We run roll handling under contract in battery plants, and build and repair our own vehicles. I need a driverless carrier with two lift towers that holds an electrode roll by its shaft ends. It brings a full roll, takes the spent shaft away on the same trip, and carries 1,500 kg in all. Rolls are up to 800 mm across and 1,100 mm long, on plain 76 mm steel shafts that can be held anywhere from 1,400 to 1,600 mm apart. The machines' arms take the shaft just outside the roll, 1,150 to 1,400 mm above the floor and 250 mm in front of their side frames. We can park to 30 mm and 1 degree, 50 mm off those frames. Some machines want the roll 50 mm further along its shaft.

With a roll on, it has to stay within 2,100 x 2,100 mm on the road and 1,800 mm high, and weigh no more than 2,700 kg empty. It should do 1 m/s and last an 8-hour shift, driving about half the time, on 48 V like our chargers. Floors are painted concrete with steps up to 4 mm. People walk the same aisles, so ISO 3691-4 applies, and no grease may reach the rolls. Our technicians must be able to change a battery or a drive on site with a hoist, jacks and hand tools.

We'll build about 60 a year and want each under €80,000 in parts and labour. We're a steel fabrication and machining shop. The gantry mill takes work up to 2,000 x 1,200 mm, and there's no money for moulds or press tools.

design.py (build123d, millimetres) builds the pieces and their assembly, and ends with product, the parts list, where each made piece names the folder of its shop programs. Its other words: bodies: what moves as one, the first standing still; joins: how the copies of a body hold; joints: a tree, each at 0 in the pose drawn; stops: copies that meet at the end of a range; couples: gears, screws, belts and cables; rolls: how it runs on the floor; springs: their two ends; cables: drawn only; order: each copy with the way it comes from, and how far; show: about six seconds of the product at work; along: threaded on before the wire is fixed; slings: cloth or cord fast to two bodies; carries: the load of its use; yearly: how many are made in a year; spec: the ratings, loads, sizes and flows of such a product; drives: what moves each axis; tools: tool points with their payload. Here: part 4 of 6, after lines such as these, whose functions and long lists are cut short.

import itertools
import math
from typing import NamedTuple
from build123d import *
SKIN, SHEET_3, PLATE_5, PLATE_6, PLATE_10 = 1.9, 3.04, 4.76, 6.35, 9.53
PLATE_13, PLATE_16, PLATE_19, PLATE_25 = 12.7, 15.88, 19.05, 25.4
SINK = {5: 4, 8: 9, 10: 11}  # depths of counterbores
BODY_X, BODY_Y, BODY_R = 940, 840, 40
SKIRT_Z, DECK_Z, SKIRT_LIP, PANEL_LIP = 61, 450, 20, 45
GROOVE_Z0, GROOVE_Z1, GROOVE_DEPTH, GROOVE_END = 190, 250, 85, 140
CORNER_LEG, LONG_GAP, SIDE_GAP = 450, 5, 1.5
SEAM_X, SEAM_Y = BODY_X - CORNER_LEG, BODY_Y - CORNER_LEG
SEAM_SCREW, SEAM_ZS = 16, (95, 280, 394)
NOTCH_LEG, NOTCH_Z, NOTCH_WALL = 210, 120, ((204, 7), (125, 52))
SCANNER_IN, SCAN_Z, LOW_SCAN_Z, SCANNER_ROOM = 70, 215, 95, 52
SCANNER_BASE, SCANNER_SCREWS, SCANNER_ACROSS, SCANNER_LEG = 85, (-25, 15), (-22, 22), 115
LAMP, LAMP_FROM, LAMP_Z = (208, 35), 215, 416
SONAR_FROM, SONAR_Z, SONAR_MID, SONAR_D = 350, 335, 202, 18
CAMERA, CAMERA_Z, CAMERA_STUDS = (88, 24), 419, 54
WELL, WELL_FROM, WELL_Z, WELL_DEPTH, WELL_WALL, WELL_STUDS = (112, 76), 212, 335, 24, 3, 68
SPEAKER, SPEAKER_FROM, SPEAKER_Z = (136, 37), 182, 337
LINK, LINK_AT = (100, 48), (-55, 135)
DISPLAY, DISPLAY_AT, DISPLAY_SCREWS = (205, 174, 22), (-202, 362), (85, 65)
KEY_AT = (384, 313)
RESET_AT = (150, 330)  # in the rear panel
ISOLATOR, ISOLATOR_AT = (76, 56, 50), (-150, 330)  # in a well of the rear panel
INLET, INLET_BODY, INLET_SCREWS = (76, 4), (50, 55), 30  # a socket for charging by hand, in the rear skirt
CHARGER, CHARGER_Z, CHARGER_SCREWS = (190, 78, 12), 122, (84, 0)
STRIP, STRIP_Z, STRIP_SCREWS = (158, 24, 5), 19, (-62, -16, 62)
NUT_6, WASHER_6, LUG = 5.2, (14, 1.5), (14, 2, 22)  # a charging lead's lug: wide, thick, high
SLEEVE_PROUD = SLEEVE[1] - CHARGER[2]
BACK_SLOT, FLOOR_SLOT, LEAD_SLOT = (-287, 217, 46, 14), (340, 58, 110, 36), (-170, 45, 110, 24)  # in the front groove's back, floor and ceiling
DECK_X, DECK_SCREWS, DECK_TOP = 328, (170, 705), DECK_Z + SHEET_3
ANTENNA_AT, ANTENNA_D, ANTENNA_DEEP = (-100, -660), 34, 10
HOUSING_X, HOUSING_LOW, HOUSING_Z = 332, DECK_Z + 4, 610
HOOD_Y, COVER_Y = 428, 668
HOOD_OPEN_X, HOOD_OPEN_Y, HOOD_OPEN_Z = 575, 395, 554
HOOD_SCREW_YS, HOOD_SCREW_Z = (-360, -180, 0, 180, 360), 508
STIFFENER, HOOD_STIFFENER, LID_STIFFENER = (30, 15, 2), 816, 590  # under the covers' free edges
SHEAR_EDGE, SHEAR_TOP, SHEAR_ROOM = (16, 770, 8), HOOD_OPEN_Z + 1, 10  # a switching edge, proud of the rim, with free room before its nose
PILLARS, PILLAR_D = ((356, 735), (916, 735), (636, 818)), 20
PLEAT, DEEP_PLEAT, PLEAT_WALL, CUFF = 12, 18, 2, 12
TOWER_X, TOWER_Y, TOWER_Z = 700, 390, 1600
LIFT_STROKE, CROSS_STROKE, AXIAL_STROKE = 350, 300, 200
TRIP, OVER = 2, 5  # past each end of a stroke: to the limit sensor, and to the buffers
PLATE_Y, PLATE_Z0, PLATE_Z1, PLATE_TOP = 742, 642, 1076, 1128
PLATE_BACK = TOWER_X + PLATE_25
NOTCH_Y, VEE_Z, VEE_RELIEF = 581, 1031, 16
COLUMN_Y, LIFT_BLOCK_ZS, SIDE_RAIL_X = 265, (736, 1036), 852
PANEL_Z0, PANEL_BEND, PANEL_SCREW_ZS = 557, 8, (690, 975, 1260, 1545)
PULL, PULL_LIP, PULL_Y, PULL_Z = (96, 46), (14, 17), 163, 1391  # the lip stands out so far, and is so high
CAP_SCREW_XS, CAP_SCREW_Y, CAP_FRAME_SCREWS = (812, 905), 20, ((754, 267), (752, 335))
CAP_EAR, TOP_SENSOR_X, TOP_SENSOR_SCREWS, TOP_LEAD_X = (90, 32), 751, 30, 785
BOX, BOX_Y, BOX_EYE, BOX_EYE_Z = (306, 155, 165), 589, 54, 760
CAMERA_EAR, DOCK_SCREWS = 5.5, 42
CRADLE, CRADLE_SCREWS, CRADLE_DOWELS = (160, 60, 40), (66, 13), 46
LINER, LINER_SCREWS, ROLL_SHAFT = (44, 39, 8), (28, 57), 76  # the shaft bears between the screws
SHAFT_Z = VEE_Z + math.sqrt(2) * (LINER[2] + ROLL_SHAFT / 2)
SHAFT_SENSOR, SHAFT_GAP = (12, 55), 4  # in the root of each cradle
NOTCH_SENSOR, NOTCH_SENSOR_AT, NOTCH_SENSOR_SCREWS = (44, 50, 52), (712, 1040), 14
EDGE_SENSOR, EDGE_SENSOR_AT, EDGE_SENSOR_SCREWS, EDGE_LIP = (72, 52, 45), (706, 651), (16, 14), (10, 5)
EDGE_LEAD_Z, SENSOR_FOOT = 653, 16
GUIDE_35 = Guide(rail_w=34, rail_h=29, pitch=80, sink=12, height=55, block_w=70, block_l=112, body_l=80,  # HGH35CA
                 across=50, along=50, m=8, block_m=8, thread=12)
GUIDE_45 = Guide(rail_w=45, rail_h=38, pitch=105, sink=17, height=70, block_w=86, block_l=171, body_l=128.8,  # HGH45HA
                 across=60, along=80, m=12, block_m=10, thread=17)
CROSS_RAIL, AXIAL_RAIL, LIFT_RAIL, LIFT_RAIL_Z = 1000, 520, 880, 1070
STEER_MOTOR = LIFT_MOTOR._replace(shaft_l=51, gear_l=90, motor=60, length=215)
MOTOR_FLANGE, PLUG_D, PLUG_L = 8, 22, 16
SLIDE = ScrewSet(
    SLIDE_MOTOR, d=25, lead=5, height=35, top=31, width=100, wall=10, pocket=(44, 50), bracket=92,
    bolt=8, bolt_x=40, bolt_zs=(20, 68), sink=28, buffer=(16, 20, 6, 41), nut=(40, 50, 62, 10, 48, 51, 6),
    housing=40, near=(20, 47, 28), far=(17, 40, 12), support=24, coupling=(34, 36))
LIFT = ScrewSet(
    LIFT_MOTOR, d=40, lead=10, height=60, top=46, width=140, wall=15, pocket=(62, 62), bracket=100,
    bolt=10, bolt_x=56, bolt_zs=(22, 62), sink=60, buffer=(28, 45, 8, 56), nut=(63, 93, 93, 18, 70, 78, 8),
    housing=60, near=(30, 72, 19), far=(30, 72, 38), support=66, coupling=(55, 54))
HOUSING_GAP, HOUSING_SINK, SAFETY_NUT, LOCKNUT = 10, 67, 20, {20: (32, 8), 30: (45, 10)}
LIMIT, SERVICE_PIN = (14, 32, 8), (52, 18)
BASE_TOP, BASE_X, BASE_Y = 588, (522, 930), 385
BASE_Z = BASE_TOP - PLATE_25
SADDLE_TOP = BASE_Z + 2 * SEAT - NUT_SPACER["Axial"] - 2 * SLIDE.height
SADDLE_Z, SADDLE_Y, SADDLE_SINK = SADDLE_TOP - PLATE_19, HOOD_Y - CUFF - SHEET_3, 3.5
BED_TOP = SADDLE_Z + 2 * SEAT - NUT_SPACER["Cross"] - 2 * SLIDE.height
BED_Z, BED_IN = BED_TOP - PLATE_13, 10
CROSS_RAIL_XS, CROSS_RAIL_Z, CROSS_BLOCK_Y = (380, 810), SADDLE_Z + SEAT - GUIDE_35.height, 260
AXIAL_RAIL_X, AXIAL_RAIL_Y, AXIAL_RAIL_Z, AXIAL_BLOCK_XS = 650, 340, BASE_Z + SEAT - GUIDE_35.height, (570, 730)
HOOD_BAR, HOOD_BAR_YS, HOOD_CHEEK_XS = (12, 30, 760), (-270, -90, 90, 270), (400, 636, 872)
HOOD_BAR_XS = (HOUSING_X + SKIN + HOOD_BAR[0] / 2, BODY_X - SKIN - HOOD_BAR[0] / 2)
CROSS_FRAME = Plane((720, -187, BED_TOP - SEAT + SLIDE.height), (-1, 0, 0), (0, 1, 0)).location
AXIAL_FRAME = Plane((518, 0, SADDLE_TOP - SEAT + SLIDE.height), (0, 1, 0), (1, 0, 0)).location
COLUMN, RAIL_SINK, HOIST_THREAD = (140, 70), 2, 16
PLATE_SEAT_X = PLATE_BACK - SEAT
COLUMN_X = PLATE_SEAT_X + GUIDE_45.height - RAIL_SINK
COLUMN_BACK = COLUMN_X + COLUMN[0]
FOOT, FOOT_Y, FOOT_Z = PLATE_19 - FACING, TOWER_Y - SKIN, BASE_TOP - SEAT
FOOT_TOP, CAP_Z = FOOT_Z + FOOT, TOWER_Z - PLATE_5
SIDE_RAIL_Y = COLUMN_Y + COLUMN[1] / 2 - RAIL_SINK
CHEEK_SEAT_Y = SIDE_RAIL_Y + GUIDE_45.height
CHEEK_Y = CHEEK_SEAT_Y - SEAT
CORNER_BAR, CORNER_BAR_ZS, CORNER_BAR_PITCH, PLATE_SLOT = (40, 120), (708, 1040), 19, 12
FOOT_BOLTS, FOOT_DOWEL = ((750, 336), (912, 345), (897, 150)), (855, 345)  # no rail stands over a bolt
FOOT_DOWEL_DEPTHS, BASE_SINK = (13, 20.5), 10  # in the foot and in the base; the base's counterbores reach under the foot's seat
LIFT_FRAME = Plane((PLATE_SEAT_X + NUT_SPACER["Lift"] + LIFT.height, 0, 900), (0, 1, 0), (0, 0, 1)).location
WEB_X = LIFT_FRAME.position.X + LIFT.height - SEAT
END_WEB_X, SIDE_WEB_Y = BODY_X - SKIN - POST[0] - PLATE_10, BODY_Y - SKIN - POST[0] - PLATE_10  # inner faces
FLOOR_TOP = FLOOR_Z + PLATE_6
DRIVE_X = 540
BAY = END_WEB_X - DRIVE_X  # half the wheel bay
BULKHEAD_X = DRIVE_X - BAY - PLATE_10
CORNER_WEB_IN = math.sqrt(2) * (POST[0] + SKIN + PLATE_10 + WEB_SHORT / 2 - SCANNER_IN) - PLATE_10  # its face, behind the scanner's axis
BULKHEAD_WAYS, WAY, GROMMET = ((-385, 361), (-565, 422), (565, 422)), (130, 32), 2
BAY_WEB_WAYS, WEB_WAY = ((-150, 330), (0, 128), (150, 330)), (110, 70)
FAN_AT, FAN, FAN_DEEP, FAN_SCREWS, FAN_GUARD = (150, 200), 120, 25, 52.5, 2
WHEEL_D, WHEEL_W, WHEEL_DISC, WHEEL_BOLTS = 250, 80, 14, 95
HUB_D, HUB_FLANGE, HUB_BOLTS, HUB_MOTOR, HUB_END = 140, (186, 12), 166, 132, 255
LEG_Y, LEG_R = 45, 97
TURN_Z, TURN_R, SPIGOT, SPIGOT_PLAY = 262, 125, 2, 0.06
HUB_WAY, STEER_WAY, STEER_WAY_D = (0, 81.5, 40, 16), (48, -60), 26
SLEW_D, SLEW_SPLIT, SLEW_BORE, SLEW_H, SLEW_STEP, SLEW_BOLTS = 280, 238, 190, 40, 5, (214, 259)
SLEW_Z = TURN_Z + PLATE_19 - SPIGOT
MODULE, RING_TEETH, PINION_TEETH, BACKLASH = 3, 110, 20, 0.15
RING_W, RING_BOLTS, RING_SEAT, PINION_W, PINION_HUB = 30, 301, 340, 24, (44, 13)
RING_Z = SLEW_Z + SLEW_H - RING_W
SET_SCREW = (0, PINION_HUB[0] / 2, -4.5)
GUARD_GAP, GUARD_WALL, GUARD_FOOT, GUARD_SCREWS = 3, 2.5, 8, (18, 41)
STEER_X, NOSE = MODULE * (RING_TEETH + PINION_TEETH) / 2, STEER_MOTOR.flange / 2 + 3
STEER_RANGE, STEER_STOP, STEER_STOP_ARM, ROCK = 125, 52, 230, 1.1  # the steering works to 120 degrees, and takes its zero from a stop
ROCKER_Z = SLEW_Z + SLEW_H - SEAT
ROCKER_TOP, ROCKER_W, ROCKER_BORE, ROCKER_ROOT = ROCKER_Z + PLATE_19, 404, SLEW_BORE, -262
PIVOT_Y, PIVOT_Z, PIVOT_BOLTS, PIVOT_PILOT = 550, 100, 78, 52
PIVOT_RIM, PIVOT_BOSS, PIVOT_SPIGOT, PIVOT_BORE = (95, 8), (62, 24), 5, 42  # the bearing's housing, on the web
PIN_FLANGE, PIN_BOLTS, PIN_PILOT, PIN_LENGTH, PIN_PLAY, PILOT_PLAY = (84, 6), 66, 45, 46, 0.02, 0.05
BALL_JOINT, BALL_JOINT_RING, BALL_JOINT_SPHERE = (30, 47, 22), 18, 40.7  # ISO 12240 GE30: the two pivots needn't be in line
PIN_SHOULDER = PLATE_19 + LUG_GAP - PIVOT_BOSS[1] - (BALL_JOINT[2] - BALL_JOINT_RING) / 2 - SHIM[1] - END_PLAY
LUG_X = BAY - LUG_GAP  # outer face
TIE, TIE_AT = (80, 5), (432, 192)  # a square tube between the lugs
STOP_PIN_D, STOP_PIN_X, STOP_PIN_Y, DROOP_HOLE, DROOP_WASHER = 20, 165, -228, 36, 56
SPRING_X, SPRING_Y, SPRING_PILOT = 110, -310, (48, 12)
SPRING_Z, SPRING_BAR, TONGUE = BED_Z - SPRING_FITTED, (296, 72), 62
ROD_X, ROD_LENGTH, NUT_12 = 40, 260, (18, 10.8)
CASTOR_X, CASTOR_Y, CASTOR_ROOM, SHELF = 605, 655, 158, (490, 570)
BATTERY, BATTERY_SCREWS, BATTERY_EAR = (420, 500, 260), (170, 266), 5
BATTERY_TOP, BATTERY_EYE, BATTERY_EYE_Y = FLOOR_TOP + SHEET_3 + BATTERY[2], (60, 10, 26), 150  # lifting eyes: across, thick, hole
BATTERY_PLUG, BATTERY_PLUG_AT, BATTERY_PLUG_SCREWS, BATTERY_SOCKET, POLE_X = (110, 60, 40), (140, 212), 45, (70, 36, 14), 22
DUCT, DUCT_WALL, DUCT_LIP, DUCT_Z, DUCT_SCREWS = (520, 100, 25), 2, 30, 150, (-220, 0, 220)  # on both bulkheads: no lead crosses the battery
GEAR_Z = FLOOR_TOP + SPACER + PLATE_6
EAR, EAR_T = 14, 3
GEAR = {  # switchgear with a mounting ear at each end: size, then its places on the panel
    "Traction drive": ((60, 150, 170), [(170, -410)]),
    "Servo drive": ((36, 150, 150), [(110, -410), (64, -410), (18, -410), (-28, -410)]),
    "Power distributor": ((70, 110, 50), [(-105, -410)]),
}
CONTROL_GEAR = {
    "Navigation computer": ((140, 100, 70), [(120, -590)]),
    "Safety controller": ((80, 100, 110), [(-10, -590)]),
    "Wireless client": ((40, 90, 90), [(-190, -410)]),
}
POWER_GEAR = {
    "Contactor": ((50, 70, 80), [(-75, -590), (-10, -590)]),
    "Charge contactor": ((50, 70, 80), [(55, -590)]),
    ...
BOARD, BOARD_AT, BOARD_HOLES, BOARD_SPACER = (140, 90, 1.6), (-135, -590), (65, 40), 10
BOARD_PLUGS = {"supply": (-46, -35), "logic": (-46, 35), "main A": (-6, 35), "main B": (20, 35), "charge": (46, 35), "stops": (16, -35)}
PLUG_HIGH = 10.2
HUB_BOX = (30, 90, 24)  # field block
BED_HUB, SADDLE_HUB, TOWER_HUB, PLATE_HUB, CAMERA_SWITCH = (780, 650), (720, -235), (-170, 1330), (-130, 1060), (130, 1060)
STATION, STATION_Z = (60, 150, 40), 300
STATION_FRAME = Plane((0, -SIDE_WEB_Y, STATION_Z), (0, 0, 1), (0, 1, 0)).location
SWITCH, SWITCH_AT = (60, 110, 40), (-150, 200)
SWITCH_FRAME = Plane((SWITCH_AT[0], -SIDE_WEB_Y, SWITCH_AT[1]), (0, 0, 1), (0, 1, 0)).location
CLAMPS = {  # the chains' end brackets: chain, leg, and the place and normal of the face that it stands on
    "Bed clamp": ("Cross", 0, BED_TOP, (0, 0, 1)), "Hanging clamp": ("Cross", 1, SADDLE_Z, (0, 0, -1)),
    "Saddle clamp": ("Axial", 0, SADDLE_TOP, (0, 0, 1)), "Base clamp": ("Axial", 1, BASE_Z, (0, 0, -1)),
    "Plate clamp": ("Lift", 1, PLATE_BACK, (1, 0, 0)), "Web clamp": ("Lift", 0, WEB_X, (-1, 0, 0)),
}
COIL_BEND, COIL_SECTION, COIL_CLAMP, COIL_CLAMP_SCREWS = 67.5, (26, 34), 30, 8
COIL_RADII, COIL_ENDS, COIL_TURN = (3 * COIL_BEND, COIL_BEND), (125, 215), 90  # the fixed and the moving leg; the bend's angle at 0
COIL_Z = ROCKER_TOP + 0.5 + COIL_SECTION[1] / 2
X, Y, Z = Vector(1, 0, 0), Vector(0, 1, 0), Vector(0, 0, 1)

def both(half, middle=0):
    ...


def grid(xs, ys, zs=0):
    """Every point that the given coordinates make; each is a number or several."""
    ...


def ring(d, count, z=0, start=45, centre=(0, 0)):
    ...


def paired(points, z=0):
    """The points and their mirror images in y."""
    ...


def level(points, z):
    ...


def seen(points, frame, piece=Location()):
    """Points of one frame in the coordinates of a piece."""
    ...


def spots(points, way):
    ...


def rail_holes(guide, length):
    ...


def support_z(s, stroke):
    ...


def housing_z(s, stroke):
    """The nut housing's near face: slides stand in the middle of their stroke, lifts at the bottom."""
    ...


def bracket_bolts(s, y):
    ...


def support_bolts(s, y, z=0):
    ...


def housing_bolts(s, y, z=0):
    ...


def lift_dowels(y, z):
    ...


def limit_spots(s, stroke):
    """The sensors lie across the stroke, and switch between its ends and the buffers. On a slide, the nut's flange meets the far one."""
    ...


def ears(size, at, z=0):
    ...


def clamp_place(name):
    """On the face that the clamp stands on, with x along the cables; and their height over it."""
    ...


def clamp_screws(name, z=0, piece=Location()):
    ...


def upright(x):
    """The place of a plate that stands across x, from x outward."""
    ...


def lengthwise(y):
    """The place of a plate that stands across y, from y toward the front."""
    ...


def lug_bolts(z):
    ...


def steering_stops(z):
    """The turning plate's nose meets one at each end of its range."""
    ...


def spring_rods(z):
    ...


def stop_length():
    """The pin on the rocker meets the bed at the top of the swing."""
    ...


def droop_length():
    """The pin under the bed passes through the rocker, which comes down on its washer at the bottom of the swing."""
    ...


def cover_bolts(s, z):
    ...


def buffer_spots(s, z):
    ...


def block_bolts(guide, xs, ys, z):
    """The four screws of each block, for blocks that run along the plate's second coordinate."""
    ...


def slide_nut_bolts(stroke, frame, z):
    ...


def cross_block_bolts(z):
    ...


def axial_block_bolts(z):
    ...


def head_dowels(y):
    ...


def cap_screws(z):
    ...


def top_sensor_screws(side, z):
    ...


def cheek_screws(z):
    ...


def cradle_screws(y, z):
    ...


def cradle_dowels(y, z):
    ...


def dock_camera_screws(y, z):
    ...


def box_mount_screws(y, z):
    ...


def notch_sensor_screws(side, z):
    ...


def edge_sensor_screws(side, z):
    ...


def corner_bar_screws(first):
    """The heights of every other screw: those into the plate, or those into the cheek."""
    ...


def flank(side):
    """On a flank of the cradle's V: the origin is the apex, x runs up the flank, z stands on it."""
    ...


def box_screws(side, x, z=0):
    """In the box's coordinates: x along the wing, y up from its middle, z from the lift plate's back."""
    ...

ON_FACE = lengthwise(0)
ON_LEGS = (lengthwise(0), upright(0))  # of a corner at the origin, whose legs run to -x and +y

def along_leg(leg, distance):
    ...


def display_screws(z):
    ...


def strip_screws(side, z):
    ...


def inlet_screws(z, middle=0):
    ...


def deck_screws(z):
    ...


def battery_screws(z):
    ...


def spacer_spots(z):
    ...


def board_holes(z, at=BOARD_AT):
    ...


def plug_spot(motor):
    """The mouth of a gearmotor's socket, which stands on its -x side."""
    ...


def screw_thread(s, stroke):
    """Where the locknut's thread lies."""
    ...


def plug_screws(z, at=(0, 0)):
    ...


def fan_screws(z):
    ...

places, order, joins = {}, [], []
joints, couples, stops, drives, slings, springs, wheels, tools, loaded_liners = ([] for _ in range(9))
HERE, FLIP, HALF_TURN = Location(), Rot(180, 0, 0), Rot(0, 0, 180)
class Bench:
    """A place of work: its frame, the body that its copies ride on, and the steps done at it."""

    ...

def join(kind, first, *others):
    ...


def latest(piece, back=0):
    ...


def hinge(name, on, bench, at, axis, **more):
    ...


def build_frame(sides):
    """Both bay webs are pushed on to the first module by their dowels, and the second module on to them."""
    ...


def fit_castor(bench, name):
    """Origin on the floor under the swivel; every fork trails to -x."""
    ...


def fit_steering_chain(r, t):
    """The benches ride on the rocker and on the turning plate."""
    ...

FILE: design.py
def build_rocker(bench, side):
    """A sprung arm with its steered drive. Origin on the floor under the steering axis."""
    rocker, steer, pinion, travel = (f"{side} {n}" for n in ("rocker", "steer", "pinion", "travel"))
    r, bed = bench.aside(Pos(DRIVE_X, 0, 0), rocker), f"Bed-{1 if side == 'right' else 2}"
    hinge(rocker, "chassis", r, (0, PIVOT_Y, PIVOT_Z), r.way(X), range=[-ROCK, ROCK], holds_by="load")
    plate = r.put("Rocker plate", Pos(0, 0, ROCKER_Z))
    fork = r.aside()
    tie = fork.put("Rocker tie", Plane((PLATE_19 - LUG_X, *TIE_AT), -Z, X).location)
    join("weld", tie, *(fork.put("Rocker lug", Plane((x, 0, ROCKER_Z), -Z, X).location, way, 30) for x, way in ((-LUG_X, -X), (LUG_X - PLATE_19, X))))
    r.take(fork, "rocker fork", -Z, 40)
    r.screw("Cap screw M10x35", lug_bolts(ROCKER_TOP), Z)
    bump = r.put("Stop pin", Pos(STOP_PIN_X, STOP_PIN_Y, ROCKER_TOP + stop_length()) * FLIP, Z, 20)
    r.screw("Cap screw M10x35", [(STOP_PIN_X, STOP_PIN_Y, ROCKER_Z)], -Z)
    steering_pins = [r.put("Steering stop", Pos(*at), -Z, 20) for at in steering_stops(ROCKER_Z - STEER_STOP)]
    r.screw("Cap screw M10x35", steering_stops(ROCKER_TOP), Z)
    r.screw("Spring rod", spring_rods(ROCKER_TOP + NUT_12[1] + 2), Z, ROD_LENGTH + 5)
    r.screw("Nut M12", spring_rods(ROCKER_TOP), Z, 20)

    slew = Pos(0, 0, SLEW_Z)
    r.step([r.copy("Slewing outer ring", slew), r.copy("Slewing inner ring", slew, steer)], -Z, 60)
    r.screw("Cap screw M8x25", ring(SLEW_BOLTS[1], 6, ROCKER_TOP - SINK[8], 0), Z)
    gear = r.put("Ring gear", Pos(0, 0, RING_Z), -Z, 60)
    r.screw("Cap screw M8x25", ring(RING_BOLTS, 6, ROCKER_TOP - SINK[8], 30), Z)

    t = r.aside(HERE, steer)
    axle = Plane((0, 0, WHEEL_D / 2), -X, Y).location
    join("weld", nose := t.put("Turning plate", Pos(0, 0, TURN_Z)), t.put("Wheel leg", axle * Pos(0, 0, LEG_Y), -Z))
    stops.extend({"joint": steer, "at": way * STEER_RANGE, "between": [nose, pin]} for way, pin in zip((-1, 1), steering_pins))
    t.put("Hub grommet", Pos(*HUB_WAY[:2], TURN_Z), Z, 30)
    t.put("Round grommet", Pos(*STEER_WAY, TURN_Z), Z, 30)
    m, mesh = t.at(Pos(STEER_X, 0, TURN_Z)), Rot(0, 0, 180 / PINION_TEETH)
    motor = m.step([m.copy("Steering gearmotor", Rot(0, 0, 90)), m.copy("Steering motor shaft", mesh, pinion)], -Z, 70)
    m.screw("Cap screw M6x20", ring(STEER_MOTOR.bolts, 4, -MOTOR_FLANGE), -Z)
    p = m.at(Pos(0, 0, RING_Z - TURN_Z) * mesh, pinion)
    small = p.put("Pinion", HERE, Z, 50)
    p.screw("Set screw M6x12", [SET_SCREW], Y)
    m.put("Pinion guard", Pos(0, 0, PLATE_19), Z, 50)
    m.screw("Cap screw M4x16", paired([GUARD_SCREWS], PLATE_19 + GUARD_FOOT), Z, 55)
    r.take(t, "steering plate", -Z, 90)
    t = r.at(HERE, steer)
    t.screw("Cap screw M8x30", ring(SLEW_BOLTS[0], 6, TURN_Z, 0), -Z)
    fit_steering_chain(r, t)
    a = t.at(axle)
    hub = a.step([a.copy("Hub gearmotor"), a.copy("Hub flange", HERE, travel)], Z, 120)
    a.screw("Cap screw M8x30", ring(HUB_BOLTS, 6, LEG_Y + PLATE_25 + HUB_FLANGE[1], 0), Z, 215, [-Y * 250])
    w = a.at(HERE, travel)
    tyre = w.put("Drive wheel", HERE, -Z, 90)
    w.screw("Cap screw M10x25", ring(WHEEL_BOLTS, 6, -WHEEL_W / 2, 0), -Z)
    hinge(steer, rocker, r, (0, 0, SLEW_Z + SLEW_H / 2), [0, 0, 1], range=[-STEER_RANGE, STEER_RANGE])
    hinge(pinion, steer, m, (0, 0, -15), [0, 0, 1])
    hinge(travel, steer, a, (0, 0, 0), [0, 1, 0])
    couples.append({"follows": pinion, "drive": steer, "ratio": RING_TEETH / PINION_TEETH, "between": [small, gear]})
    drives.append({"joint": steer, "by": motor, "rated": 230, "peak": 600, "speed": 45, "brake": True})  # 1.27 N m x 40 x 5.5
    drives.append({"joint": travel, "by": hub, "rated": 185, "peak": 460, "speed": 550, "brake": True})  # 6.4 N m x 32; the brake holds 320
    wheels.append([travel, tyre])

    pivots = [Pos(DRIVE_X, PIVOT_Y, PIVOT_Z) * turn for turn in (HERE, HALF_TURN)]
    for pivot in pivots:
        web = bench.at(pivot * upright(-BAY))
        unit, middle = web.aside(), Pos(0, 0, PIVOT_BOSS[1] - BALL_JOINT_RING / 2)
        housing = unit.put("Pivot housing")
        outer, _ = unit.step([unit.copy("Pivot bearing outer ring", middle), unit.copy("Pivot bearing inner ring", middle, rocker)], Z, 40)
        join("press", outer, housing)
        web.take(unit, "pivot bearing", Z, 80, [-Y * 200])
        web.screw("Cap screw M8x16", ring(PIVOT_BOLTS, 4, PIVOT_RIM[1]), Z, 80, [-Y * 200])
    bench.take(r, "rocker", -Z, 420)
    for pivot in pivots:
        pin = bench.at(pivot * upright(LUG_X - PLATE_19), rocker)
        stub = pin.aside()
        stub.put("Pivot pin")
        stub.put("Pivot shim", Pos(0, 0, PIN_SHOULDER), Z, 40)
        pin.take(stub, "pivot", -Z, 50, [-Y * 200])
        pin.screw("Cap screw M8x20", ring(PIN_BOLTS, 4, -PIN_FLANGE[1]), -Z)
    under = (DRIVE_X - STOP_PIN_X, STOP_PIN_Y, BED_Z - droop_length() - PLATE_6)
    droop = bench.put("Droop washer", Pos(*under), -Z, 300)
    bench.screw("Cap screw M10x20", [under], -Z, 300)
    stops.extend({"joint": rocker, "at": at, "between": pair} for at, pair in ((-ROCK, [bump, bed]), (ROCK, [plate, droop])))

    hung = bench.at(Pos(DRIVE_X, 0, 0), rocker)
    seats = hung.aside()
    bar = seats.put("Spring bar", Pos(0, SPRING_Y, SPRING_Z - PLATE_13))
    for x in both(SPRING_X):
        join("weld", bar, seats.put("Spring pilot", Pos(x, SPRING_Y, SPRING_Z), Z, 20))
        spring = hung.put("Drive spring", Pos(x, SPRING_Y, SPRING_Z), -Z, 400)
        springs.append({"copy": spring, "from": [rocker, hung.point(x, SPRING_Y, SPRING_Z)], "to": ["chassis", hung.point(x, SPRING_Y, BED_Z)]})
    hung.take(seats, "spring bar", -Z, 250)
    for k in (0, 1):  # the second nut locks the first
        hung.screw("Nut M12", spring_rods(SPRING_Z - PLATE_13 - k * NUT_12[1]), -Z, 120)
    for name, y in zip(("front", "rear")[:: 1 if side == "right" else -1], both(CASTOR_Y)):
        fit_castor(bench.at(Pos(CASTOR_X, y, 0)), f"{side} {name} castor")


def fit_gear(bench, piece, size, at, z=0, then=()):
    bench.put(piece, Pos(*at, z), Z, 60, then=then)
    bench.screw("Cap screw M5x10", ears(size, at, z + EAR_T), Z, size[2] + 15, then)


def fit_clamp(bench, name, screw="Cap screw M5x10", plate=0):
    """An energy chain's end bracket is screwed down by its ears, or from behind its plate."""
    way = Vector(*CLAMPS[name][3])
    bench.put(name, clamp_place(name)[0], way, 80)
    bench.screw(screw, clamp_screws(name, -plate or EAR_T), -way if plate else way, 80)


def fit_electrics(bench, panel, gear):
    fan = bench.at(lengthwise(-SIDE_WEB_Y) * Pos(*FAN_AT) * FLIP)
    fan.put("Fan", HERE, Z, 60, then=[-Y * 350])
    fan.put("Fan guard", Pos(0, 0, FAN_DEEP), Z, 40, then=[-Y * 350])
    fan.screw("Cap screw M4x35", fan_screws(FAN_DEEP + FAN_GUARD), Z, 70, [-Y * 350])
    fit_gear(bench.at(STATION_FRAME), "I-O station", STATION, (0, 0), then=[X * 250])
    fit_gear(bench.at(SWITCH_FRAME), "Ethernet switch", SWITCH, (0, 0), then=[X * 300])
    for at in BULKHEAD_WAYS:
        bench.at(upright(BULKHEAD_X)).put("Bulkhead grommet", Pos(*at), -Z, 40, then=[Y * 150])
    for at in BAY_WEB_WAYS:
        bench.at(lengthwise(-SIDE_WEB_Y)).put("Web grommet", Pos(*at), Z, 120)
    for at in paired([BED_HUB]):
        fit_gear(bench, "Sensor hub", HUB_BOX, at[:2], BED_TOP)
    bench.screw("Panel spacer", spacer_spots(FLOOR_TOP), Z, 20)
    p = bench.aside(Pos(0, 0, GEAR_Z))
    p.put(panel, Pos(0, 0, -PLATE_6))
    for piece, (size, spots_of_gear) in (GEAR | gear).items():
        for at in spots_of_gear:
            fit_gear(p, piece, size, at)
    if gear is CONTROL_GEAR:
        p.screw("Board spacer", board_holes(0), Z, 15)
        p.put("Relay board", Pos(*BOARD_AT, BOARD_SPACER), Z, 30)
        p.screw("Cap screw M3x8", board_holes(BOARD_SPACER + BOARD[2]), Z)
    bench.take(p, "gear panel", Z, 420)
    bench.screw("Cap screw M6x16", spacer_spots(GEAR_Z), Z)


def scanner_frame(side):
    """The front corner's scanner stands in the groove; the rear corner's hangs in the low notch."""
    height, turn = (SCAN_Z, HERE) if side < 0 else (LOW_SCAN_Z, FLIP)
    return Pos(BODY_X - SCANNER_IN, side * (BODY_Y - SCANNER_IN), height) * Rot(0, 0, 45 * side) * turn


def fit_scanners(bench):
    for side in (-1, 1):
        s = bench.aside(scanner_frame(side))
        s.put("Scanner bracket")
        s.put("Laser scanner")
        s.screw("Cap screw M5x12", grid(SCANNER_SCREWS, SCANNER_ACROSS, -SCANNER_BASE - PLATE_5), -Z)
        s2 = bench.at(scanner_frame(side))
        s2.take(s, "scanner", X, 200)
        s2.screw("Cap screw M6x14", grid(PLATE_5 - CORNER_WEB_IN, SCANNER_ACROSS, -SCANNER_LEG), X)


def lay_guide(bench, kind, guide, length, block_spots, rider, way=Z):
    """A rail along y with its screws; the blocks are run on from its end."""
    bench.put(f"{kind} rail", HERE, way, 60)
    bench.screw("Cap screw M8x30" if guide is GUIDE_35 else "Cap screw M12x40", grid(0, rail_holes(guide, length), guide.rail_h - guide.sink), Z, 70)
    for y in block_spots:
        bench.put(f"{kind} block", Pos(0, y, 0), Y, round(length / 2 - y + guide.block_l / 2 + 5), rider)


def fit_bearing(bench, name, z, way, screw, spin, housing=None):
    """Without a housing, its outer ring floats."""
    outer, inner = bench.step([bench.copy(f"{name} outer ring", Pos(0, 0, z)), bench.copy(f"{name} inner ring", Pos(0, 0, z), spin)], way, 70)
    join("press", inner, screw)
    if housing:
        join("press", outer, housing)


def fit_screw_set(bench, s, kind, stroke, joint, axis):
    """Builds a ball screw with its brackets and motor, and bolts it down. The bench is in the set's frame."""
    lift, spin = s is LIFT, f"{joint} screw"
    size, nut_z, far_z = "Lift" if lift else "Slide", housing_z(s, stroke), support_z(s, stroke)
    ends = [-OVER, stroke + OVER] if lift else list(both(stroke / 2 + OVER))
    for spot in limit_spots(s, stroke):
        bench.put("Limit sensor", Plane(spot, Z, Y).location, Y, 30)
    bench.screw("Button screw M4x12", [(x, y + LIMIT[2] - 3, z) for x, y, z in limit_spots(s, stroke)], Y)

    b = bench.aside()
    nut_place = Pos(0, 0, nut_z) if lift else Pos(0, 0, nut_z + s.housing) * FLIP
    screw, nut = b.step([b.copy(f"{kind} ball screw", HERE, spin), b.copy(f"{size} ball nut", nut_place, joint)])
    housing = b.put(f"{size} nut housing", Pos(0, 0, nut_z), Z if lift else -Z, 700, joint)
    b.at(nut_place, joint).screw("Cap screw M8x30" if lift else "Cap screw M6x20", ring(s.nut[5], 4, -s.nut[3]), -Z)

    if lift:
        fit_bearing(b, "Lift foot bearing", s.bracket - s.near[2], -Z, screw, spin)
    else:
        fit_bearing(b, "Slide end bearing", far_z + 4, Z, screw, spin)

    near = b.aside()
    bracket = near.put(f"{size} bracket")
    if not lift:
        fit_bearing(near, "Slide thrust bearing", s.bracket - s.near[2], Z, screw, spin, bracket)
        near.put("Slide bearing cover", Pos(0, 0, s.bracket), Z, 30)
        near.screw("Cap screw M5x12", cover_bolts(s, s.bracket + PLATE_5), Z)
    low = near.screw(f"{size} buffer", buffer_spots(s, s.bracket), Z, 20)
    b.take(near, "motor bracket", -Z, 150)

    far = b.aside(Pos(0, 0, far_z))
    support = far.put("Head block" if lift else "End support")
    if lift:
        fit_bearing(far, "Lift thrust bearing", s.support - s.far[2], Z, screw, spin, support)
        far.put("Lift bearing cover", Pos(0, 0, s.support), Z, 30)
        far.screw("Cap screw M6x16", cover_bolts(s, s.support + PLATE_5), Z)
    high = far.screw(f"{size} buffer", buffer_spots(s, 0), -Z, 20)
    b.take(far, "screw support", Z, 150)

    start, end = screw_thread(s, stroke)
    b.put(f"{size} locknut", Pos(0, 0, start if lift else end - LOCKNUT[s.near[0]][1]), Z if lift else -Z, 90, spin)
    coupling = b.put(f"{size} coupling", Pos(0, 0, s.motor.shaft_l + 1.5), -Z, 90, spin)
    motor = b.step([b.copy(f"{size} gearmotor", HALF_TURN if kind == "Cross" else HERE), b.copy(f"{size} motor shaft", HERE, spin)], -Z, 70)
    b.screw("Cap screw M6x20" if lift else "Cap screw M5x16", ring(s.motor.bolts, 4, -MOTOR_FLANGE), -Z)
    join("clamp", coupling, screw, motor[1])

    if lift:
        join("press", latest("Tower web"), *bench.screw("Dowel", head_dowels(-s.height - 9.5), Y, 40))
    bench.take(b, f"{kind.lower()} screw", Y, 22, [Z * 30, Y * 200] if lift else [Y * 200])
    bench.screw("Cap screw M10x60" if lift else "Cap screw M8x50", bracket_bolts(s, s.top - s.sink) + support_bolts(s, s.top - s.sink, far_z), Y,
                s.sink + 70)

    joints.append({"name": joint, "type": "slide", "on": bench.body, "moves": joint, "at": bench.point(0, 0, nut_z), "axis": axis, "range": ends})
    hinge(spin, bench.body, bench, (0, 0, s.bracket - s.near[2] / 2), bench.way(Z))
    sense = round(Vector(*axis).dot(Vector(*bench.way(Z))))
    couples.append({"follows": spin, "drive": joint, "ratio": -sense * 360 / s.lead, "between": [screw, nut], "unit": True})
    stops.extend({"joint": joint, "at": at, "between": [housing, buffer[0]]} for at, buffer in zip(ends[::sense], (low, high)))
    rated = 16000 if lift else 6000  # 3.2 N m x 10 on a lead of 10; 1.27 N m x 5 on a lead of 5
    drives.append({"joint": joint, "by": motor, "rated": rated, "peak": 2.5 * rated, "speed": 50, "brake": True})
    return housing


def spacer_place(s, stroke):
    return Plane((0, s.height, housing_z(s, stroke) + s.housing / 2), X, Y).location


def build_slides(bench, side):
    cross, axial = f"{side} cross", f"{side} axial"
    for x in CROSS_RAIL_XS:
        lay_guide(bench.at(Pos(x, 0, CROSS_RAIL_Z)), "Cross", GUIDE_35, CROSS_RAIL, both(CROSS_BLOCK_Y), cross)
    fit_screw_set(bench.at(CROSS_FRAME), SLIDE, "Cross", CROSS_STROKE, cross, [0, 1, 0])
    bench.put("Cross spacer", CROSS_FRAME * spacer_place(SLIDE, CROSS_STROKE), Z, 20, cross)
    fit_clamp(bench, "Bed clamp")

    s = bench.aside(HERE, cross)
    saddle = s.put("Saddle", Pos(0, 0, SADDLE_Z))
    join("weld", saddle, *(s.put("Axial pad", Pos(AXIAL_RAIL_X, y, SADDLE_TOP)) for y in both(AXIAL_RAIL_Y)))
    fit_clamp(s, "Hanging clamp", "Cap screw M5x25", PLATE_19)
    bench.take(s, "saddle", Z, 200)
    s = bench.at(HERE, cross)
    s.screw("Cap screw M8x25", cross_block_bolts(SADDLE_TOP - SADDLE_SINK), Z)
    s.screw("Cap screw M8x30", slide_nut_bolts(CROSS_STROKE, CROSS_FRAME, SADDLE_TOP - SADDLE_SINK), Z)
    fit_gear(s, "Sensor hub", HUB_BOX, SADDLE_HUB, SADDLE_TOP)
    for y in both(AXIAL_RAIL_Y):
        lay_guide(s.at(Pos(AXIAL_RAIL_X, y, AXIAL_RAIL_Z) * Rot(0, 0, 90)), "Axial", GUIDE_35, AXIAL_RAIL,
                  [AXIAL_RAIL_X - x for x in AXIAL_BLOCK_XS[::-1]], axial)
    fit_screw_set(s.at(AXIAL_FRAME), SLIDE, "Axial", AXIAL_STROKE, axial, bench.way(X))
    s.put("Axial spacer", AXIAL_FRAME * spacer_place(SLIDE, AXIAL_STROKE), Z, 20, axial)
    fit_clamp(s, "Saddle clamp")
    bars = [s.put("Hood bar", Pos(x, 0, SADDLE_TOP)) for x in HOOD_BAR_XS]
    s.screw("Cap screw M5x40", grid(HOOD_BAR_XS, HOOD_BAR_YS, SADDLE_TOP + HOOD_BAR[1]), Z)
    slings.append([pit := s.put("Pit bellows"), cross, axial])

    t, base = bench.at(HERE, axial), bench.aside(HERE, axial)
    join("glue", pit, bars[1], base.put("Tower base", Pos(0, 0, BASE_Z)))
    fit_clamp(base, "Base clamp", "Sunk screw M5x35", PLATE_25)
    t.take(base, "tower base", Z, 150)
    t.screw("Cap screw M8x25", axial_block_bolts(BASE_TOP - BASE_SINK), Z)
    t.screw("Cap screw M8x35", slide_nut_bolts(AXIAL_STROKE, AXIAL_FRAME, BASE_TOP - BASE_SINK), Z)
    for way in (-1, 1):
        cheek = s.put("Hood cheek", lengthwise(way * (SADDLE_Y + SHEET_3 / 2) + SHEET_3 / 2), Y * way, 40)
        s.screw("Button screw M5x12", grid(HOOD_CHEEK_XS, way * (SADDLE_Y + SHEET_3), SADDLE_Z + PLATE_19 / 2), Y * way)
        place = Plane(((BODY_X + HOUSING_X) / 2, way * HOOD_Y, HOUSING_Z), -X * way, Y * way).location
        bellows = s.put("Cross bellows", place, Y * way, 5, then=[Z * 250])
        join("glue", bellows, cheek)  # every bellows' cuff is held by hook-and-loop tape, and peels off for service
        slings.append([bellows, cross, "chassis"])


def fit_hood(bench, side):
    cross, axial = f"{side} cross", f"{side} axial"
    s = bench.at(HERE, cross)
    flat = s.put("Axial bellows", Pos(HOOD_OPEN_X, 0, HOUSING_Z - SKIN), -X, 380, axial)
    slings.append([flat, cross, axial])
    inner, under = s.aside(), HOUSING_Z - SKIN - STIFFENER[1] / 2
    hood = inner.put("Hood")
    join("weld", hood, inner.put("Hood stiffener", Pos(HOOD_OPEN_X - STIFFENER[0], HOOD_STIFFENER / 2, under) * Rot(90, 0, 0), -Z))
    s.take(inner, "hood", -X, 260)
    join("glue", flat, hood, latest("Tower foot"))
    s.screw("Button screw M5x12", grid(HOUSING_X, HOOD_SCREW_YS, HOOD_SCREW_Z), -X)
    outer = s.aside()
    apron = outer.put("Hood apron")
    for y in (-HOOD_OPEN_Y, HOOD_OPEN_Y + SKIN):
        join("weld", apron, outer.put("Pit wall", Pos(BODY_X - SKIN, 0, HOUSING_Z - SKIN) * lengthwise(y), -Z, 80))
    join("glue", apron, outer.put("Shear edge", Pos(BODY_X - SKIN, 0, SHEAR_TOP), -X, 30))  # its own adhesive foot
    s.take(outer, "apron", X, 380)
    s.screw("Button screw M5x12", grid(BODY_X, HOOD_SCREW_YS, HOOD_SCREW_Z), X)


def fit_wing(c, plate, side):
    """The bench lies on the lift plate's back: x along the plate, y up."""
    cradle, liners = c.aside(Pos(side * NOTCH_Y, PLATE_Z1)), []
    cradle.put("Cradle")
    for way in (-1, 1):
        pad = cradle.at(flank(way))
        liners.append(pad.put("Liner", HERE, Z, 15))
        pad.screw("Button screw M5x12", grid(LINER_SCREWS, 0, LINER[2] - SINK[5]), Z, 14)
    face = (0, SHAFT_Z - ROLL_SHAFT / 2 - SHAFT_GAP - PLATE_Z1, CRADLE[2] / 2)
    cradle.put("Shaft sensor", spots([face], Y)[0], -Y, 60)
    cradle.screw("Shaft sensor nut", [(0, -CRADLE[1], CRADLE[2] / 2)], -Y, 25)
    join("press", plate, *c.screw("Dowel", cradle_dowels(side * NOTCH_Y, -12), Z, 40))
    c.take(cradle, "cradle", Z, 60)
    c.screw("Cap screw M8x45", cradle_screws(side * NOTCH_Y, CRADLE[2] - SINK[8]), Z)
    turn = HERE if side > 0 else HALF_TURN
    c.put("Notch sensor", Pos(side * NOTCH_SENSOR_AT[0], NOTCH_SENSOR_AT[1]) * turn, Z, 40)
    c.screw("Cap screw M5x25", notch_sensor_screws(side, SENSOR_FOOT), Z, 60)
    c.put("Edge sensor", Pos(side * EDGE_SENSOR_AT[0], EDGE_SENSOR_AT[1], -PLATE_25) * FLIP, -Z, 40)
    c.screw("Cap screw M5x25", edge_sensor_screws(side, -PLATE_25 - SENSOR_FOOT), -Z, 60)
    box = c.at(Pos(side * BOX_Y, PLATE_Z0 + BOX[1] / 2))
    box.put("Box mount", HERE, Z, 40)
    c.screw("Cap screw M6x16", box_mount_screws(side * BOX_Y, PLATE_6), Z)
    c.put("Docking camera", Pos(side * BOX_Y, BOX_EYE_Z), Z, 40)
    c.screw("Cap screw M4x12", dock_camera_screws(side * BOX_Y, CAMERA_EAR), Z)
    box.put("Wing box", Pos(0, 0, BOX[2]) * Rot(0, 180, 0), Z, 200)
    for way in (-1, 1):
        box.screw("Button screw M5x10", box_screws(way, BOX[0] / 2), X * way)
    return liners


def build_tower(bench, side):
    """Rails and screw are fitted on the bench; the tower is then hoisted on to its base."""
    axial, lift = f"{side} axial", f"{side} lift"
    w = bench.aside(HERE, axial)
    foot = w.put("Tower foot", Pos(0, 0, FOOT_Z))
    columns = [w.put(piece, Pos(COLUMN_X + COLUMN[0] / 2, y, FOOT_TOP)) for piece, y in zip(("Front column", "Rear column"), both(COLUMN_Y))]
    join("weld", foot, *columns)
    join("weld", w.put("Tower web", upright(WEB_X), X, 150), foot, *columns)
    join("press", foot, *w.screw("Dowel", paired([FOOT_DOWEL], FOOT_Z + FOOT_DOWEL_DEPTHS[0] - 1), -Z, 40))
    blocks = [z - LIFT_RAIL_Z for z in LIFT_BLOCK_ZS]
    for way in (-1, 1):
        for at, out in (((COLUMN_X + RAIL_SINK, way * COLUMN_Y), -X), ((SIDE_RAIL_X, way * SIDE_RAIL_Y), Y * way)):
            lay_guide(w.at(Plane((*at, LIFT_RAIL_Z), Z.cross(out), out).location), "Lift", GUIDE_45, LIFT_RAIL, blocks, lift)
    fit_gear(w.at(upright(WEB_X) * Pos(*TOWER_HUB) * FLIP), "Sensor hub", HUB_BOX, (0, 0))
    fit_clamp(w, "Web clamp", "Cap screw M5x25", PLATE_16)
    housing = fit_screw_set(w.at(LIFT_FRAME), LIFT, "Lift", LIFT_STROKE, lift, [0, 0, 1])
    join("glue", lower := w.put("Foot bellows", Pos(TOWER_X, 0, PLATE_Z0) * Rot(0, 0, 90), -X, 220, lift), foot)
    join("glue", w.put("Plinth edge", Pos(0, 0, FOOT_TOP), -X, 220), foot)  # its own adhesive foot
    bench.take(w, "tower", Z, 150)
    t = bench.at(HERE, axial)
    t.screw("Cap screw M16x35", paired(FOOT_BOLTS, FOOT_TOP), Z)

    nut, nut_z = bench.at(LIFT_FRAME, lift), housing_z(LIFT, LIFT_STROKE)
    join("press", housing, *nut.screw("Dowel", lift_dowels(LIFT.height - 16, nut_z + LIFT.housing / 2), Y, 40))
    nut.put("Lift spacer", spacer_place(LIFT, LIFT_STROKE), Y, 20)
    w = bench.aside(HERE, lift)
    plate = w.put("Lift plate" if side == "right" else "Window plate", upright(TOWER_X))
    bar_x, bar_y = PLATE_SEAT_X + CORNER_BAR[0], CHEEK_SEAT_Y - CORNER_BAR[0]
    for z in CORNER_BAR_ZS:
        w.put("Corner bar", Pos(PLATE_SEAT_X, CHEEK_SEAT_Y, z), X, 20)
    w.screw("Cap screw M8x45", grid(bar_x - SINK[8], bar_y + CORNER_BAR[0] / 2, corner_bar_screws(0)), X, 60)
    fixed = w.put("Fixed cheek", Pos(PLATE_SEAT_X, 0, 0) * lengthwise(CHEEK_Y + PLATE_19), X, 200)
    w.screw("Cap screw M8x40", grid(bar_x - CORNER_BAR[0] / 2, bar_y + SINK[8], corner_bar_screws(1)), -Y, 55)
    fit_gear(w.at(upright(PLATE_BACK)), "Sensor hub", HUB_BOX, PLATE_HUB)
    fit_gear(w.at(upright(PLATE_BACK)), "Camera switch", HUB_BOX, CAMERA_SWITCH)
    fit_clamp(w, "Plate clamp")
    bench.take(w, "lift plate", -X, 300)
    c = bench.at(HERE, lift)
    c.at(upright(TOWER_X)).screw("Cap screw M10x25", block_bolts(GUIDE_45, both(COLUMN_Y), LIFT_BLOCK_ZS, SINK[10]), -Z, 45)
    nut.screw("Cap screw M10x60", housing_bolts(LIFT, HOUSING_GAP - LIFT.height + HOUSING_SINK, nut_z), -Y, 200)
    bolted = c.put("Bolted cheek", Pos(PLATE_SEAT_X, 0, 0) * lengthwise(-CHEEK_Y), X, 250)
    c.at(upright(TOWER_X)).screw("Cap screw M10x30", cheek_screws(SINK[10]), -Z, 45)
    for way in (-1, 1):
        seats = [(x, way * (CHEEK_Y + PLATE_19 - SINK[10]), z) for x, z, _ in block_bolts(GUIDE_45, SIDE_RAIL_X, LIFT_BLOCK_ZS, 0)]
        c.screw("Cap screw M10x20", seats, Y * way, 40)
    liners = [fit_wing(c.at(upright(PLATE_BACK)), plate, way) for way in (-1, 1)]
    front = 0 if side == "right" else 1
    tools.append({"on": liners[front][1], "at": c.point(PLATE_BACK + CRADLE[2] / 2, both(NOTCH_Y)[front], SHAFT_Z), "payload_kg": 750})
    loaded_liners.extend(liners[front])

    b = c.aside()
    bellows = b.put("Tower bellows", Pos(TOWER_X, 0, PLATE_TOP) * Rot(0, 0, 90))
    b.put("Cuff bar", Pos(0, 0, CAP_Z - PLEAT_WALL), X, 200, axial)
    c.take(b, "tower bellows", -X, 250)
    for cover in (bellows, lower):
        join("glue", cover, plate, fixed, bolted)
        slings.append([cover, axial, lift])
    cap = t.aside()
    join("glue", cap.put("Tower cap", Pos(0, 0, TOWER_Z) * FLIP if front else Pos(0, 0, CAP_Z)), bellows)
    ear = top_sensor_screws(both(1)[front], TOWER_Z)
    cap.put("Top sensor", Pos(TOP_SENSOR_X, ear[0][1], CAP_Z), -Z, 30)
    cap.screw("Button screw M5x12", ear, Z)
    t.take(cap, "tower cap", Z, 60)
    t.screw("Button screw M6x16", cap_screws(TOWER_Z), Z)
    t.screw("Button screw M5x12", paired(CAP_FRAME_SCREWS, TOWER_Z), Z)
    back = t.aside(Pos(COLUMN_BACK, 0, 0))
    join("snap", back.put("Tower panel"), *(back.put("Pull", upright(SKIN) * Pos(y, PULL_Z), X, 30) for y in both(PULL_Y)))
    t.take(back, "tower panel", X, 100)
    t.screw("Button screw M6x12", grid(COLUMN_BACK + SKIN, both(COLUMN_Y), PANEL_SCREW_ZS), X)


def fit_end_covers(bench):
    for way in (-1, 1):
        frame = HERE if way > 0 else Pos(BODY_X + HOUSING_X, 0, 0) * HALF_TURN
        cover = bench.aside(frame)
        wall, lid = cover.put("End cover wall", Pos(0, 0, HOUSING_LOW)), cover.put("End cover lid", Pos(0, 0, HOUSING_Z - SKIN))
        join("weld", wall, lid)  # TIG, ground flush
        start = ((BODY_X + HOUSING_X - LID_STIFFENER) / 2, COVER_Y + STIFFENER[0], HOUSING_Z - SKIN - STIFFENER[1] / 2)
        join("weld", lid, cover.put("Lid stiffener", Plane(start, Y, X).location, -Z, 170))
        join("glue", latest("Cross bellows", 1 if way < 0 else 0), wall, lid)
        bench.take(cover, "end cover", Z, 200)
        bench.screw("Button screw M6x12", [(x, way * y, HOUSING_Z) for x, y in PILLARS], Z)


def fit_studs(face, skin, points):
    join("press", skin, *face.screw("Stud", level(points, 0), -Z, 15))


def fit_sonar(face, at):
    face.put("Ultrasonic sensor", Pos(*at), Z, 50)
    face.screw("Sensor nut", [(*at, -SKIN)], -Z, 45)


def fit_window(face, skin, piece, at):
    join("glue", face.put(piece, Pos(*at), -Z, 20), skin)  # acrylic foam tape


def fit_well(face, skin):
    """The bench is in the middle of the opening."""
    studs = grid(both(WELL_STUDS), 0)
    fit_studs(face, skin, studs)
    face.put("Switch well", Pos(0, 0, -SKIN), -Z, 20)
    face.screw("Nut M4", level(studs, -SKIN - WELL_WALL), -Z, 15)

def fit_corner_gear(c, skin):
    for leg, place in enumerate(ON_LEGS):
        face = c.at(place)
        fit_window(face, skin, "Signal lamp", (along_leg(leg, LAMP_FROM), LAMP_Z))
        fit_sonar(face, (along_leg(leg, SONAR_FROM), SONAR_Z))
    fit_well(face := c.at(ON_LEGS[0] * Pos(-WELL_FROM, WELL_Z)), skin)
    face.put("Stop collar", Pos(0, 0, -SKIN - WELL_DEPTH), Z, 40)
    face.put("Stop button", Pos(0, 0, 2 - SKIN - WELL_DEPTH), Z, 80)
    face.screw("Button nut", [(0, 0, -SKIN - WELL_DEPTH - WELL_WALL)], -Z, 40)


def hang_corner(bench, c, place):
    corner = bench.at(place)
    corner.take(c, "corner panel", Vector(1, -1, 0).normalized(), 400)
    for leg, face in enumerate(ON_LEGS):
        corner.at(face).screw("Panel screw M6x10", grid(along_leg(leg, CORNER_LEG - SEAM_SCREW), SEAM_ZS), Z)


def fit_middle_panel(bench, kind, place, seam):
    """The bench is at the foot of the panel's middle; -y looks out."""
    p = bench.aside(place)
    low, skin, face, studs = p.put(f"{kind} skirt"), p.put(f"{kind} panel"), p.at(ON_FACE), grid(both(CAMERA_STUDS), CAMERA_Z)
    join("weld", low, skin)
    fit_studs(face, skin, studs)
    face.put("Depth camera", Pos(0, CAMERA_Z), -Z, 20)
    face.screw("Nut M4", level(studs, -SKIN - 3), -Z, 15)
    fit_sonar(face, (SONAR_MID, CAMERA_Z))
    if kind == "Side":
        fit_window(face, low, "Optical link", LINK_AT)
    if kind == "Rear":
        fit_well(well := face.at(Pos(*ISOLATOR_AT)), skin)
        well.put("Isolator", Pos(0, 0, -SKIN - WELL_DEPTH), -Z, 40)
        well.screw("Button nut", [(0, 0, -SKIN - WELL_DEPTH)], Z, 35)
        face.put("Charging socket", Pos(0, CHARGER_Z), Z, 70)
        face.screw("Button screw M4x12", inlet_screws(INLET[1], CHARGER_Z), Z)
        face.screw("Nut M4", inlet_screws(-SKIN, CHARGER_Z), -Z, 15)
        face.put("Reset button", Pos(*RESET_AT), Z, 60)
        face.screw("Button nut", [(*RESET_AT, -SKIN)], -Z, 45)
    if kind == "Front":
        p.put("Lead grommet", Pos(*LEAD_SLOT[:2], GROOVE_Z1), Z, 30)
        face.put("Display", Pos(*DISPLAY_AT), Z, 40)
        face.screw("Cap screw M4x10", display_screws(-SKIN), -Z)
        face.put("Key switch", Pos(*KEY_AT), Z, 60)
        face.screw("Button nut", [(*KEY_AT, -SKIN)], -Z, 50)
        c, top = face.aside(Pos(0, CHARGER_Z)), CHARGER[2] + STRIP[2]
        c.put("Charging block")
        for side in (-1, 1):
            first, lead, last = strip_screws(side, top)
            c.put("Charging strip", Pos(0, side * STRIP_Z, CHARGER[2]) * (HERE if side > 0 else HALF_TURN), Z, 20)
            c.screw("Sunk screw M4x12", [first, last], Z)
            c.screw("Sunk screw M6x30", [lead], Z)
            c.put("Contact sleeve", Pos(*lead[:2], -SLEEVE_PROUD), -Z, 30)
            c.put("Cable lug", Pos(*lead[:2], -SLEEVE_PROUD) * (HALF_TURN if side > 0 else HERE) * FLIP, -Z, 20)
            c.screw("Spring washer", level([lead], -SLEEVE_PROUD - LUG[1]), -Z, 30)
            c.screw("Nut M6", level([lead], -SLEEVE_PROUD - LUG[1] - WASHER_6[1]), -Z, 30)
        face.take(c, "charging plate", Z, 40)
        face.screw("Cap screw M5x12", grid(both(CHARGER_SCREWS[0]), CHARGER_Z, -SKIN), -Z)
    bench.at(place).take(p, f"{kind.lower()} panel", -Y, 150)
    bench.at(place * ON_FACE).screw("Panel screw M6x10", grid(both(seam - SEAM_SCREW), SEAM_ZS), Z)


GROOVE_CORNER = Pos(BODY_X, -BODY_Y, 0)
NOTCH_CORNER = Pos(BODY_X, BODY_Y, 0) * Rot(0, 0, 90)
LONG_FACE, SIDE_FACE = Pos(0, -BODY_Y, 0), Pos(BODY_X, 0, 0) * Rot(0, 0, 90)


def fit_skin(bench, middle):
    """Corners are TIG-stitched from behind, then powder coated."""
    c = bench.aside(GROOVE_CORNER)
    lower, floor = c.put("Lower corner"), c.put("Groove floor", Pos(0, 0, GROOVE_Z0 - SKIN))
    ceiling, upper = c.put("Groove ceiling", Pos(0, 0, GROOVE_Z1)), c.put("Upper corner")
    join("weld", floor, lower, ceiling)
    join("weld", ceiling, upper)
    fit_corner_gear(c, upper)
    hang_corner(bench, c, GROOVE_CORNER)

    c = bench.aside(NOTCH_CORNER)
    skin = c.put("Notched corner")
    join("weld", skin, c.put("Notch roof", Pos(0, 0, NOTCH_Z + SKIN) * Rot(0, 0, -90) * FLIP, -Z))
    for leg, face in enumerate(ON_LEGS):
        liner = Pos(along_leg(leg, GROOVE_END), (GROOVE_Z0 + GROOVE_Z1) / 2, -GROOVE_DEPTH - SKIN) * (HALF_TURN if leg else HERE)
        groove = c.at(face * liner)
        join("weld", shell := groove.put("Groove liner", HERE, -Z, 30), skin)
        join("weld", groove.put("Groove strip", lengthwise((GROOVE_Z1 - GROOVE_Z0) / 2 + SKIN), Y, 10), shell, skin)
    fit_corner_gear(c, skin)
    fit_window(c.at(ON_LEGS[1]), skin, "Speaker", (SPEAKER_FROM, SPEAKER_Z))
    hang_corner(bench, c, NOTCH_CORNER)

    fit_middle_panel(bench, "Side", SIDE_FACE, SEAM_Y)
    fit_middle_panel(bench, middle, LONG_FACE, SEAM_X)
    join("glue", bench.put("Bumper", HERE, -Y, 900), "Floor plate-1", "Floor plate-2")  # pushed over the plates' edge on a bead of polyurethane


right, left = Bench(HERE, "chassis", order), Bench(HALF_TURN, "chassis", order)
halves = {"right": right, "left": left}


def build():
    build_frame([right, left])
    fit_electrics(right, "Control panel", CONTROL_GEAR)
    fit_electrics(left, "Power panel", POWER_GEAR)
    for side, half in halves.items():
        build_rocker(half, side)
        fit_scanners(half)
    right.put("Battery tray", Pos(0, 0, FLOOR_TOP), Z, 420)
    for half in halves.values():
        wall = half.at(upright(BULKHEAD_X) * Pos(0, DUCT_Z) * FLIP)
        wall.put("Cable duct", HERE, Z, 60, then=[-Y * 350])
        wall.screw("Button screw M5x10", grid(DUCT_SCREWS, 0, DUCT_WALL), Z, 40)
    right.put("Battery", Pos(0, 0, FLOOR_TOP + SHEET_3), Z, 420)
    right.screw("Cap screw M6x14", battery_screws(FLOOR_TOP + SHEET_3 + BATTERY_EAR), Z)
    right.put("Battery plug", Pos(*BATTERY_PLUG_AT, BATTERY_TOP), Z, 150)
    right.screw("Cap screw M6x20", plug_screws(BATTERY_TOP + 10, BATTERY_PLUG_AT), Z, 60)
    for side, half in halves.items():
        build_slides(half, side)
        fit_end_covers(half)
        build_tower(half, side)
        fit_hood(half, side)
    fit_skin(right, "Front")
    fit_skin(left, "Rear")
    deck = right.put("Deck", Pos(0, 0, DECK_Z), Z, 1200)
    right.screw("Sunk screw M4x12", deck_screws(DECK_TOP), Z)
    join("snap", right.put("Antenna", Pos(*ANTENNA_AT, DECK_TOP), Z, 20), deck)


build()


# ---------------------------------------------------------------- Cables
# 48 V rail: battery (200 Ah, 300 A), its plug, fuse 250 A, isolator, two contactors in series, one fused distributor for each half.
#   The board's output "main A" closes the first contactor. "main B" feeds the precharge unit, which fills the drives through its
#   resistor and only then closes the second contactor. Each drive has a two-core lead.
#   Each half: traction drive (50 A, 120 A peak) to the hub motor by three 10 mm2 cores and a lead for brake and encoder; four servo
#   drives (25 A, 70 A peak) to the steering, cross, axial (10 A, 1.5 mm2) and lift (25 A, 4 mm2) motors, each by one hybrid cable
#   for phases, brake (the drive's brake output) and encoder.
#   The charging strips reach the battery through a two-pole contactor and a fuse of 125 A. Its coil is fed behind the stop chain, and
#   only when the vehicle has docked; the vehicle doesn't move until its mirror contact has closed again.
#   The socket in the rear skirt passes the contactor by, and reaches the battery through the same fuse: a hand charger wakes a battery that
#   has cut off, and charges with the key off or a stop latched. Its pilot contact bars travel while the charger is plugged in.
# 24 V rail: isolator, fuse 15 A, converter (20 A), relay board. The key switch works the converter's remote input, so that a parked
#   vehicle draws nothing. On the board, a fuse of 5 A feeds coils and stop inputs (1.3 A), and one of 15 A the logic (9.4 A, with hubs
#   and sensors): computer, safety controller, wireless client, display and the two I-O stations.
#   A station feeds and reads: two scanners, bumper, fan, sonar, Ethernet switch, reset button, the battery's bus, the socket's pilot, the
#   drives' bus with its safe-torque-off pair, and the sensor hubs, which are two-channel safety blocks on its bus. Hubs on the bed: lamps,
#   sonars, stop button, speaker, optical link and the cross slide's limits; on the saddle: the axial limits and the shear edge; in the
#   tower: the lift's limits, the plinth's edge and the top sensor; on the lift plate: the wings' sensors and the shaft sensors.
#   Both rails return to the battery by wire; the frame sheds static through the tyres.
# Data: each half's Ethernet switch links the computer with two scanners, two depth cameras, and the camera switch on the lift plate,
#   which serves both docking cameras. The cameras are powered through their data leads.
# Protective stop: a scanner's field makes the safety controller ramp all drives to rest (SS1), with the contactors closed. The vehicle
#   goes on by itself when the outer field has been clear for 2 s. Whoever crosses the inner field, within reach of the body, may have
#   stepped on to the deck, where no scanner sees: that stop holds until the reset button is pressed. Lifts and slides move only while all
#   fields are clear and no stop holds, which keeps hands from under the wings and their sensors. Over creep speed, the slides must be
#   centred and both ends of a roll's shaft seated.
# Emergency stop: buttons, bumper, shear edges and plinth edges run on two channels to the safety controller. Each holds one force-guided
#   relay and, through it, one contactor; when they drop, the drives lose torque and the spring brakes close. The break contacts of
#   relay and contactor report back, and a welded one bars the restart. The reset button clears the stop; the logic stays powered.
cables = []
POWER, SIGNAL, PLUS, MINUS, LINKS = "#e8751a plastic", "#222224 plastic", "#c0281e plastic", "#1d3f8f plastic", "#111112 plastic"
BEND_RADIUS = 3.2  # diameters


class Loop(NamedTuple):
    """The start or the end of a free loop: where it is held, and the way that the cable runs there."""
    at: tuple
    way: Vector


def lay(bench, d, finish, *route):
    """A cable from plug to plug round the given corners; a body's name hands it on to that body."""
    body, marks, through = bench.body, [], []
    for item in route:
        if isinstance(item, str):
            body = item
        else:
            marks.append((body, Vector(*item.at), item.way) if isinstance(item, Loop) else (body, Vector(*item), None))
    for k, (body, p, held) in enumerate(marks):
        ways = [(b[1] - a[1]).normalized() for a, b in itertools.pairwise(marks[max(k - 1, 0):k + 2])]
        if held or len(ways) == 1:
            through.append([body, bench.point(*p), bench.way(held or ways[0])])
        else:
            reach = BEND_RADIUS * d * math.tan(math.radians(ways[0].get_angle(ways[1])) / 2)
            through += [[body, bench.point(*(p + way * reach * side)), bench.way(way)] for side, way in zip((-1, 1), ways)]
    cables.append({"d": d, "finish": finish, "through": through})


def run(start, **moves):
    """Corners from a start: each move, such as z=300 or x2=40, goes along one axis to that coordinate."""
    points = [tuple(start)]
    for axis, value in moves.items():
        points.append(tuple(value if name == axis[0] else c for name, c in zip("xyz", points[-1])))
    return points


def top_of(piece, k=0, dx=0, dy=0):
    size, at = (GEAR | CONTROL_GEAR | POWER_GEAR)[piece]
    return (at[k][0] + dx, at[k][1] + dy, GEAR_Z + size[2])


def end_of(piece, k, side, up, dx=0):
    size, at = (GEAR | CONTROL_GEAR | POWER_GEAR)[piece]
    return (at[k][0] + dx, at[k][1] + side * size[1] / 2, GEAR_Z + up)


def side_of(piece, k, side):
    size, at = (GEAR | CONTROL_GEAR | POWER_GEAR)[piece]
    return at[k][0] + side * size[0] / 2


def socket(frame, motor):
    return seen([plug_spot(motor)], frame)[0]


def board_plug(name):
    return (BOARD_AT[0] + BOARD_PLUGS[name][0], BOARD_AT[1] + BOARD_PLUGS[name][1], GEAR_Z + BOARD_SPACER + BOARD[2] + PLUG_HIGH)


def half_turned(points):
    return [(-x, -y, z) for x, y, z in points]


STATION_FACE, STATION_Y = STATION[2] - SIDE_WEB_Y, 22 - SIDE_WEB_Y
STATION_LOW, STATION_HIGH = both(STATION[0] / 2, STATION_Z)
SWITCH_FACE, SWITCH_HIGH = SWITCH[2] - SIDE_WEB_Y, SWITCH_AT[1] + SWITCH[0] / 2
WHEEL_WAY_Z, LANE_Z, ON_BED = BULKHEAD_WAYS[0][1], BULKHEAD_WAYS[1][1], BED_TOP + 16
DUCT_X, AISLE_Y = BULKHEAD_X - DUCT[2] / 2, 303  # the lanes in a duct, and between battery and drives
LANE_YS = (-518, -534, -549, -560, -571)  # of the cross chain's cables, through the bulkhead


def round_axis(radius, angle, z, sense=1, rise=0):
    """A cable that runs round the steering axis."""
    x, y, _ = ring(2, 1, 0, angle)[0]
    return Loop((radius * x, radius * y, z), Vector(-y * sense, x * sense, rise).normalized())


def through_coil(steer, out, up, past=COIL_CLAMP):
    """From clamp to clamp in the steering's chain, so far outside its middle in the bend, and so far over it."""
    (fixed, moving), z = (COIL_RADII[0] + out, COIL_RADII[1] - out), COIL_Z + up
    first, last = round_axis(fixed, COIL_ENDS[0], z, -1), round_axis(moving, COIL_ENDS[1], z)
    apex = seen([(sum(COIL_RADII) / 2, -COIL_BEND - out, z)], Rot(0, 0, COIL_TURN))[0]
    route = [first, round_axis(fixed, COIL_TURN, z, -1), Loop(apex, -Vector(*ring(2, 1, 0, COIL_TURN)[0])), round_axis(moving, COIL_TURN, z), steer, last]
    beyond = lambda end, reach: [Loop(tuple(Vector(*end.at) + end.way * reach), end.way)] if past else []
    return [*beyond(first, -past), *route, *beyond(last, past)]
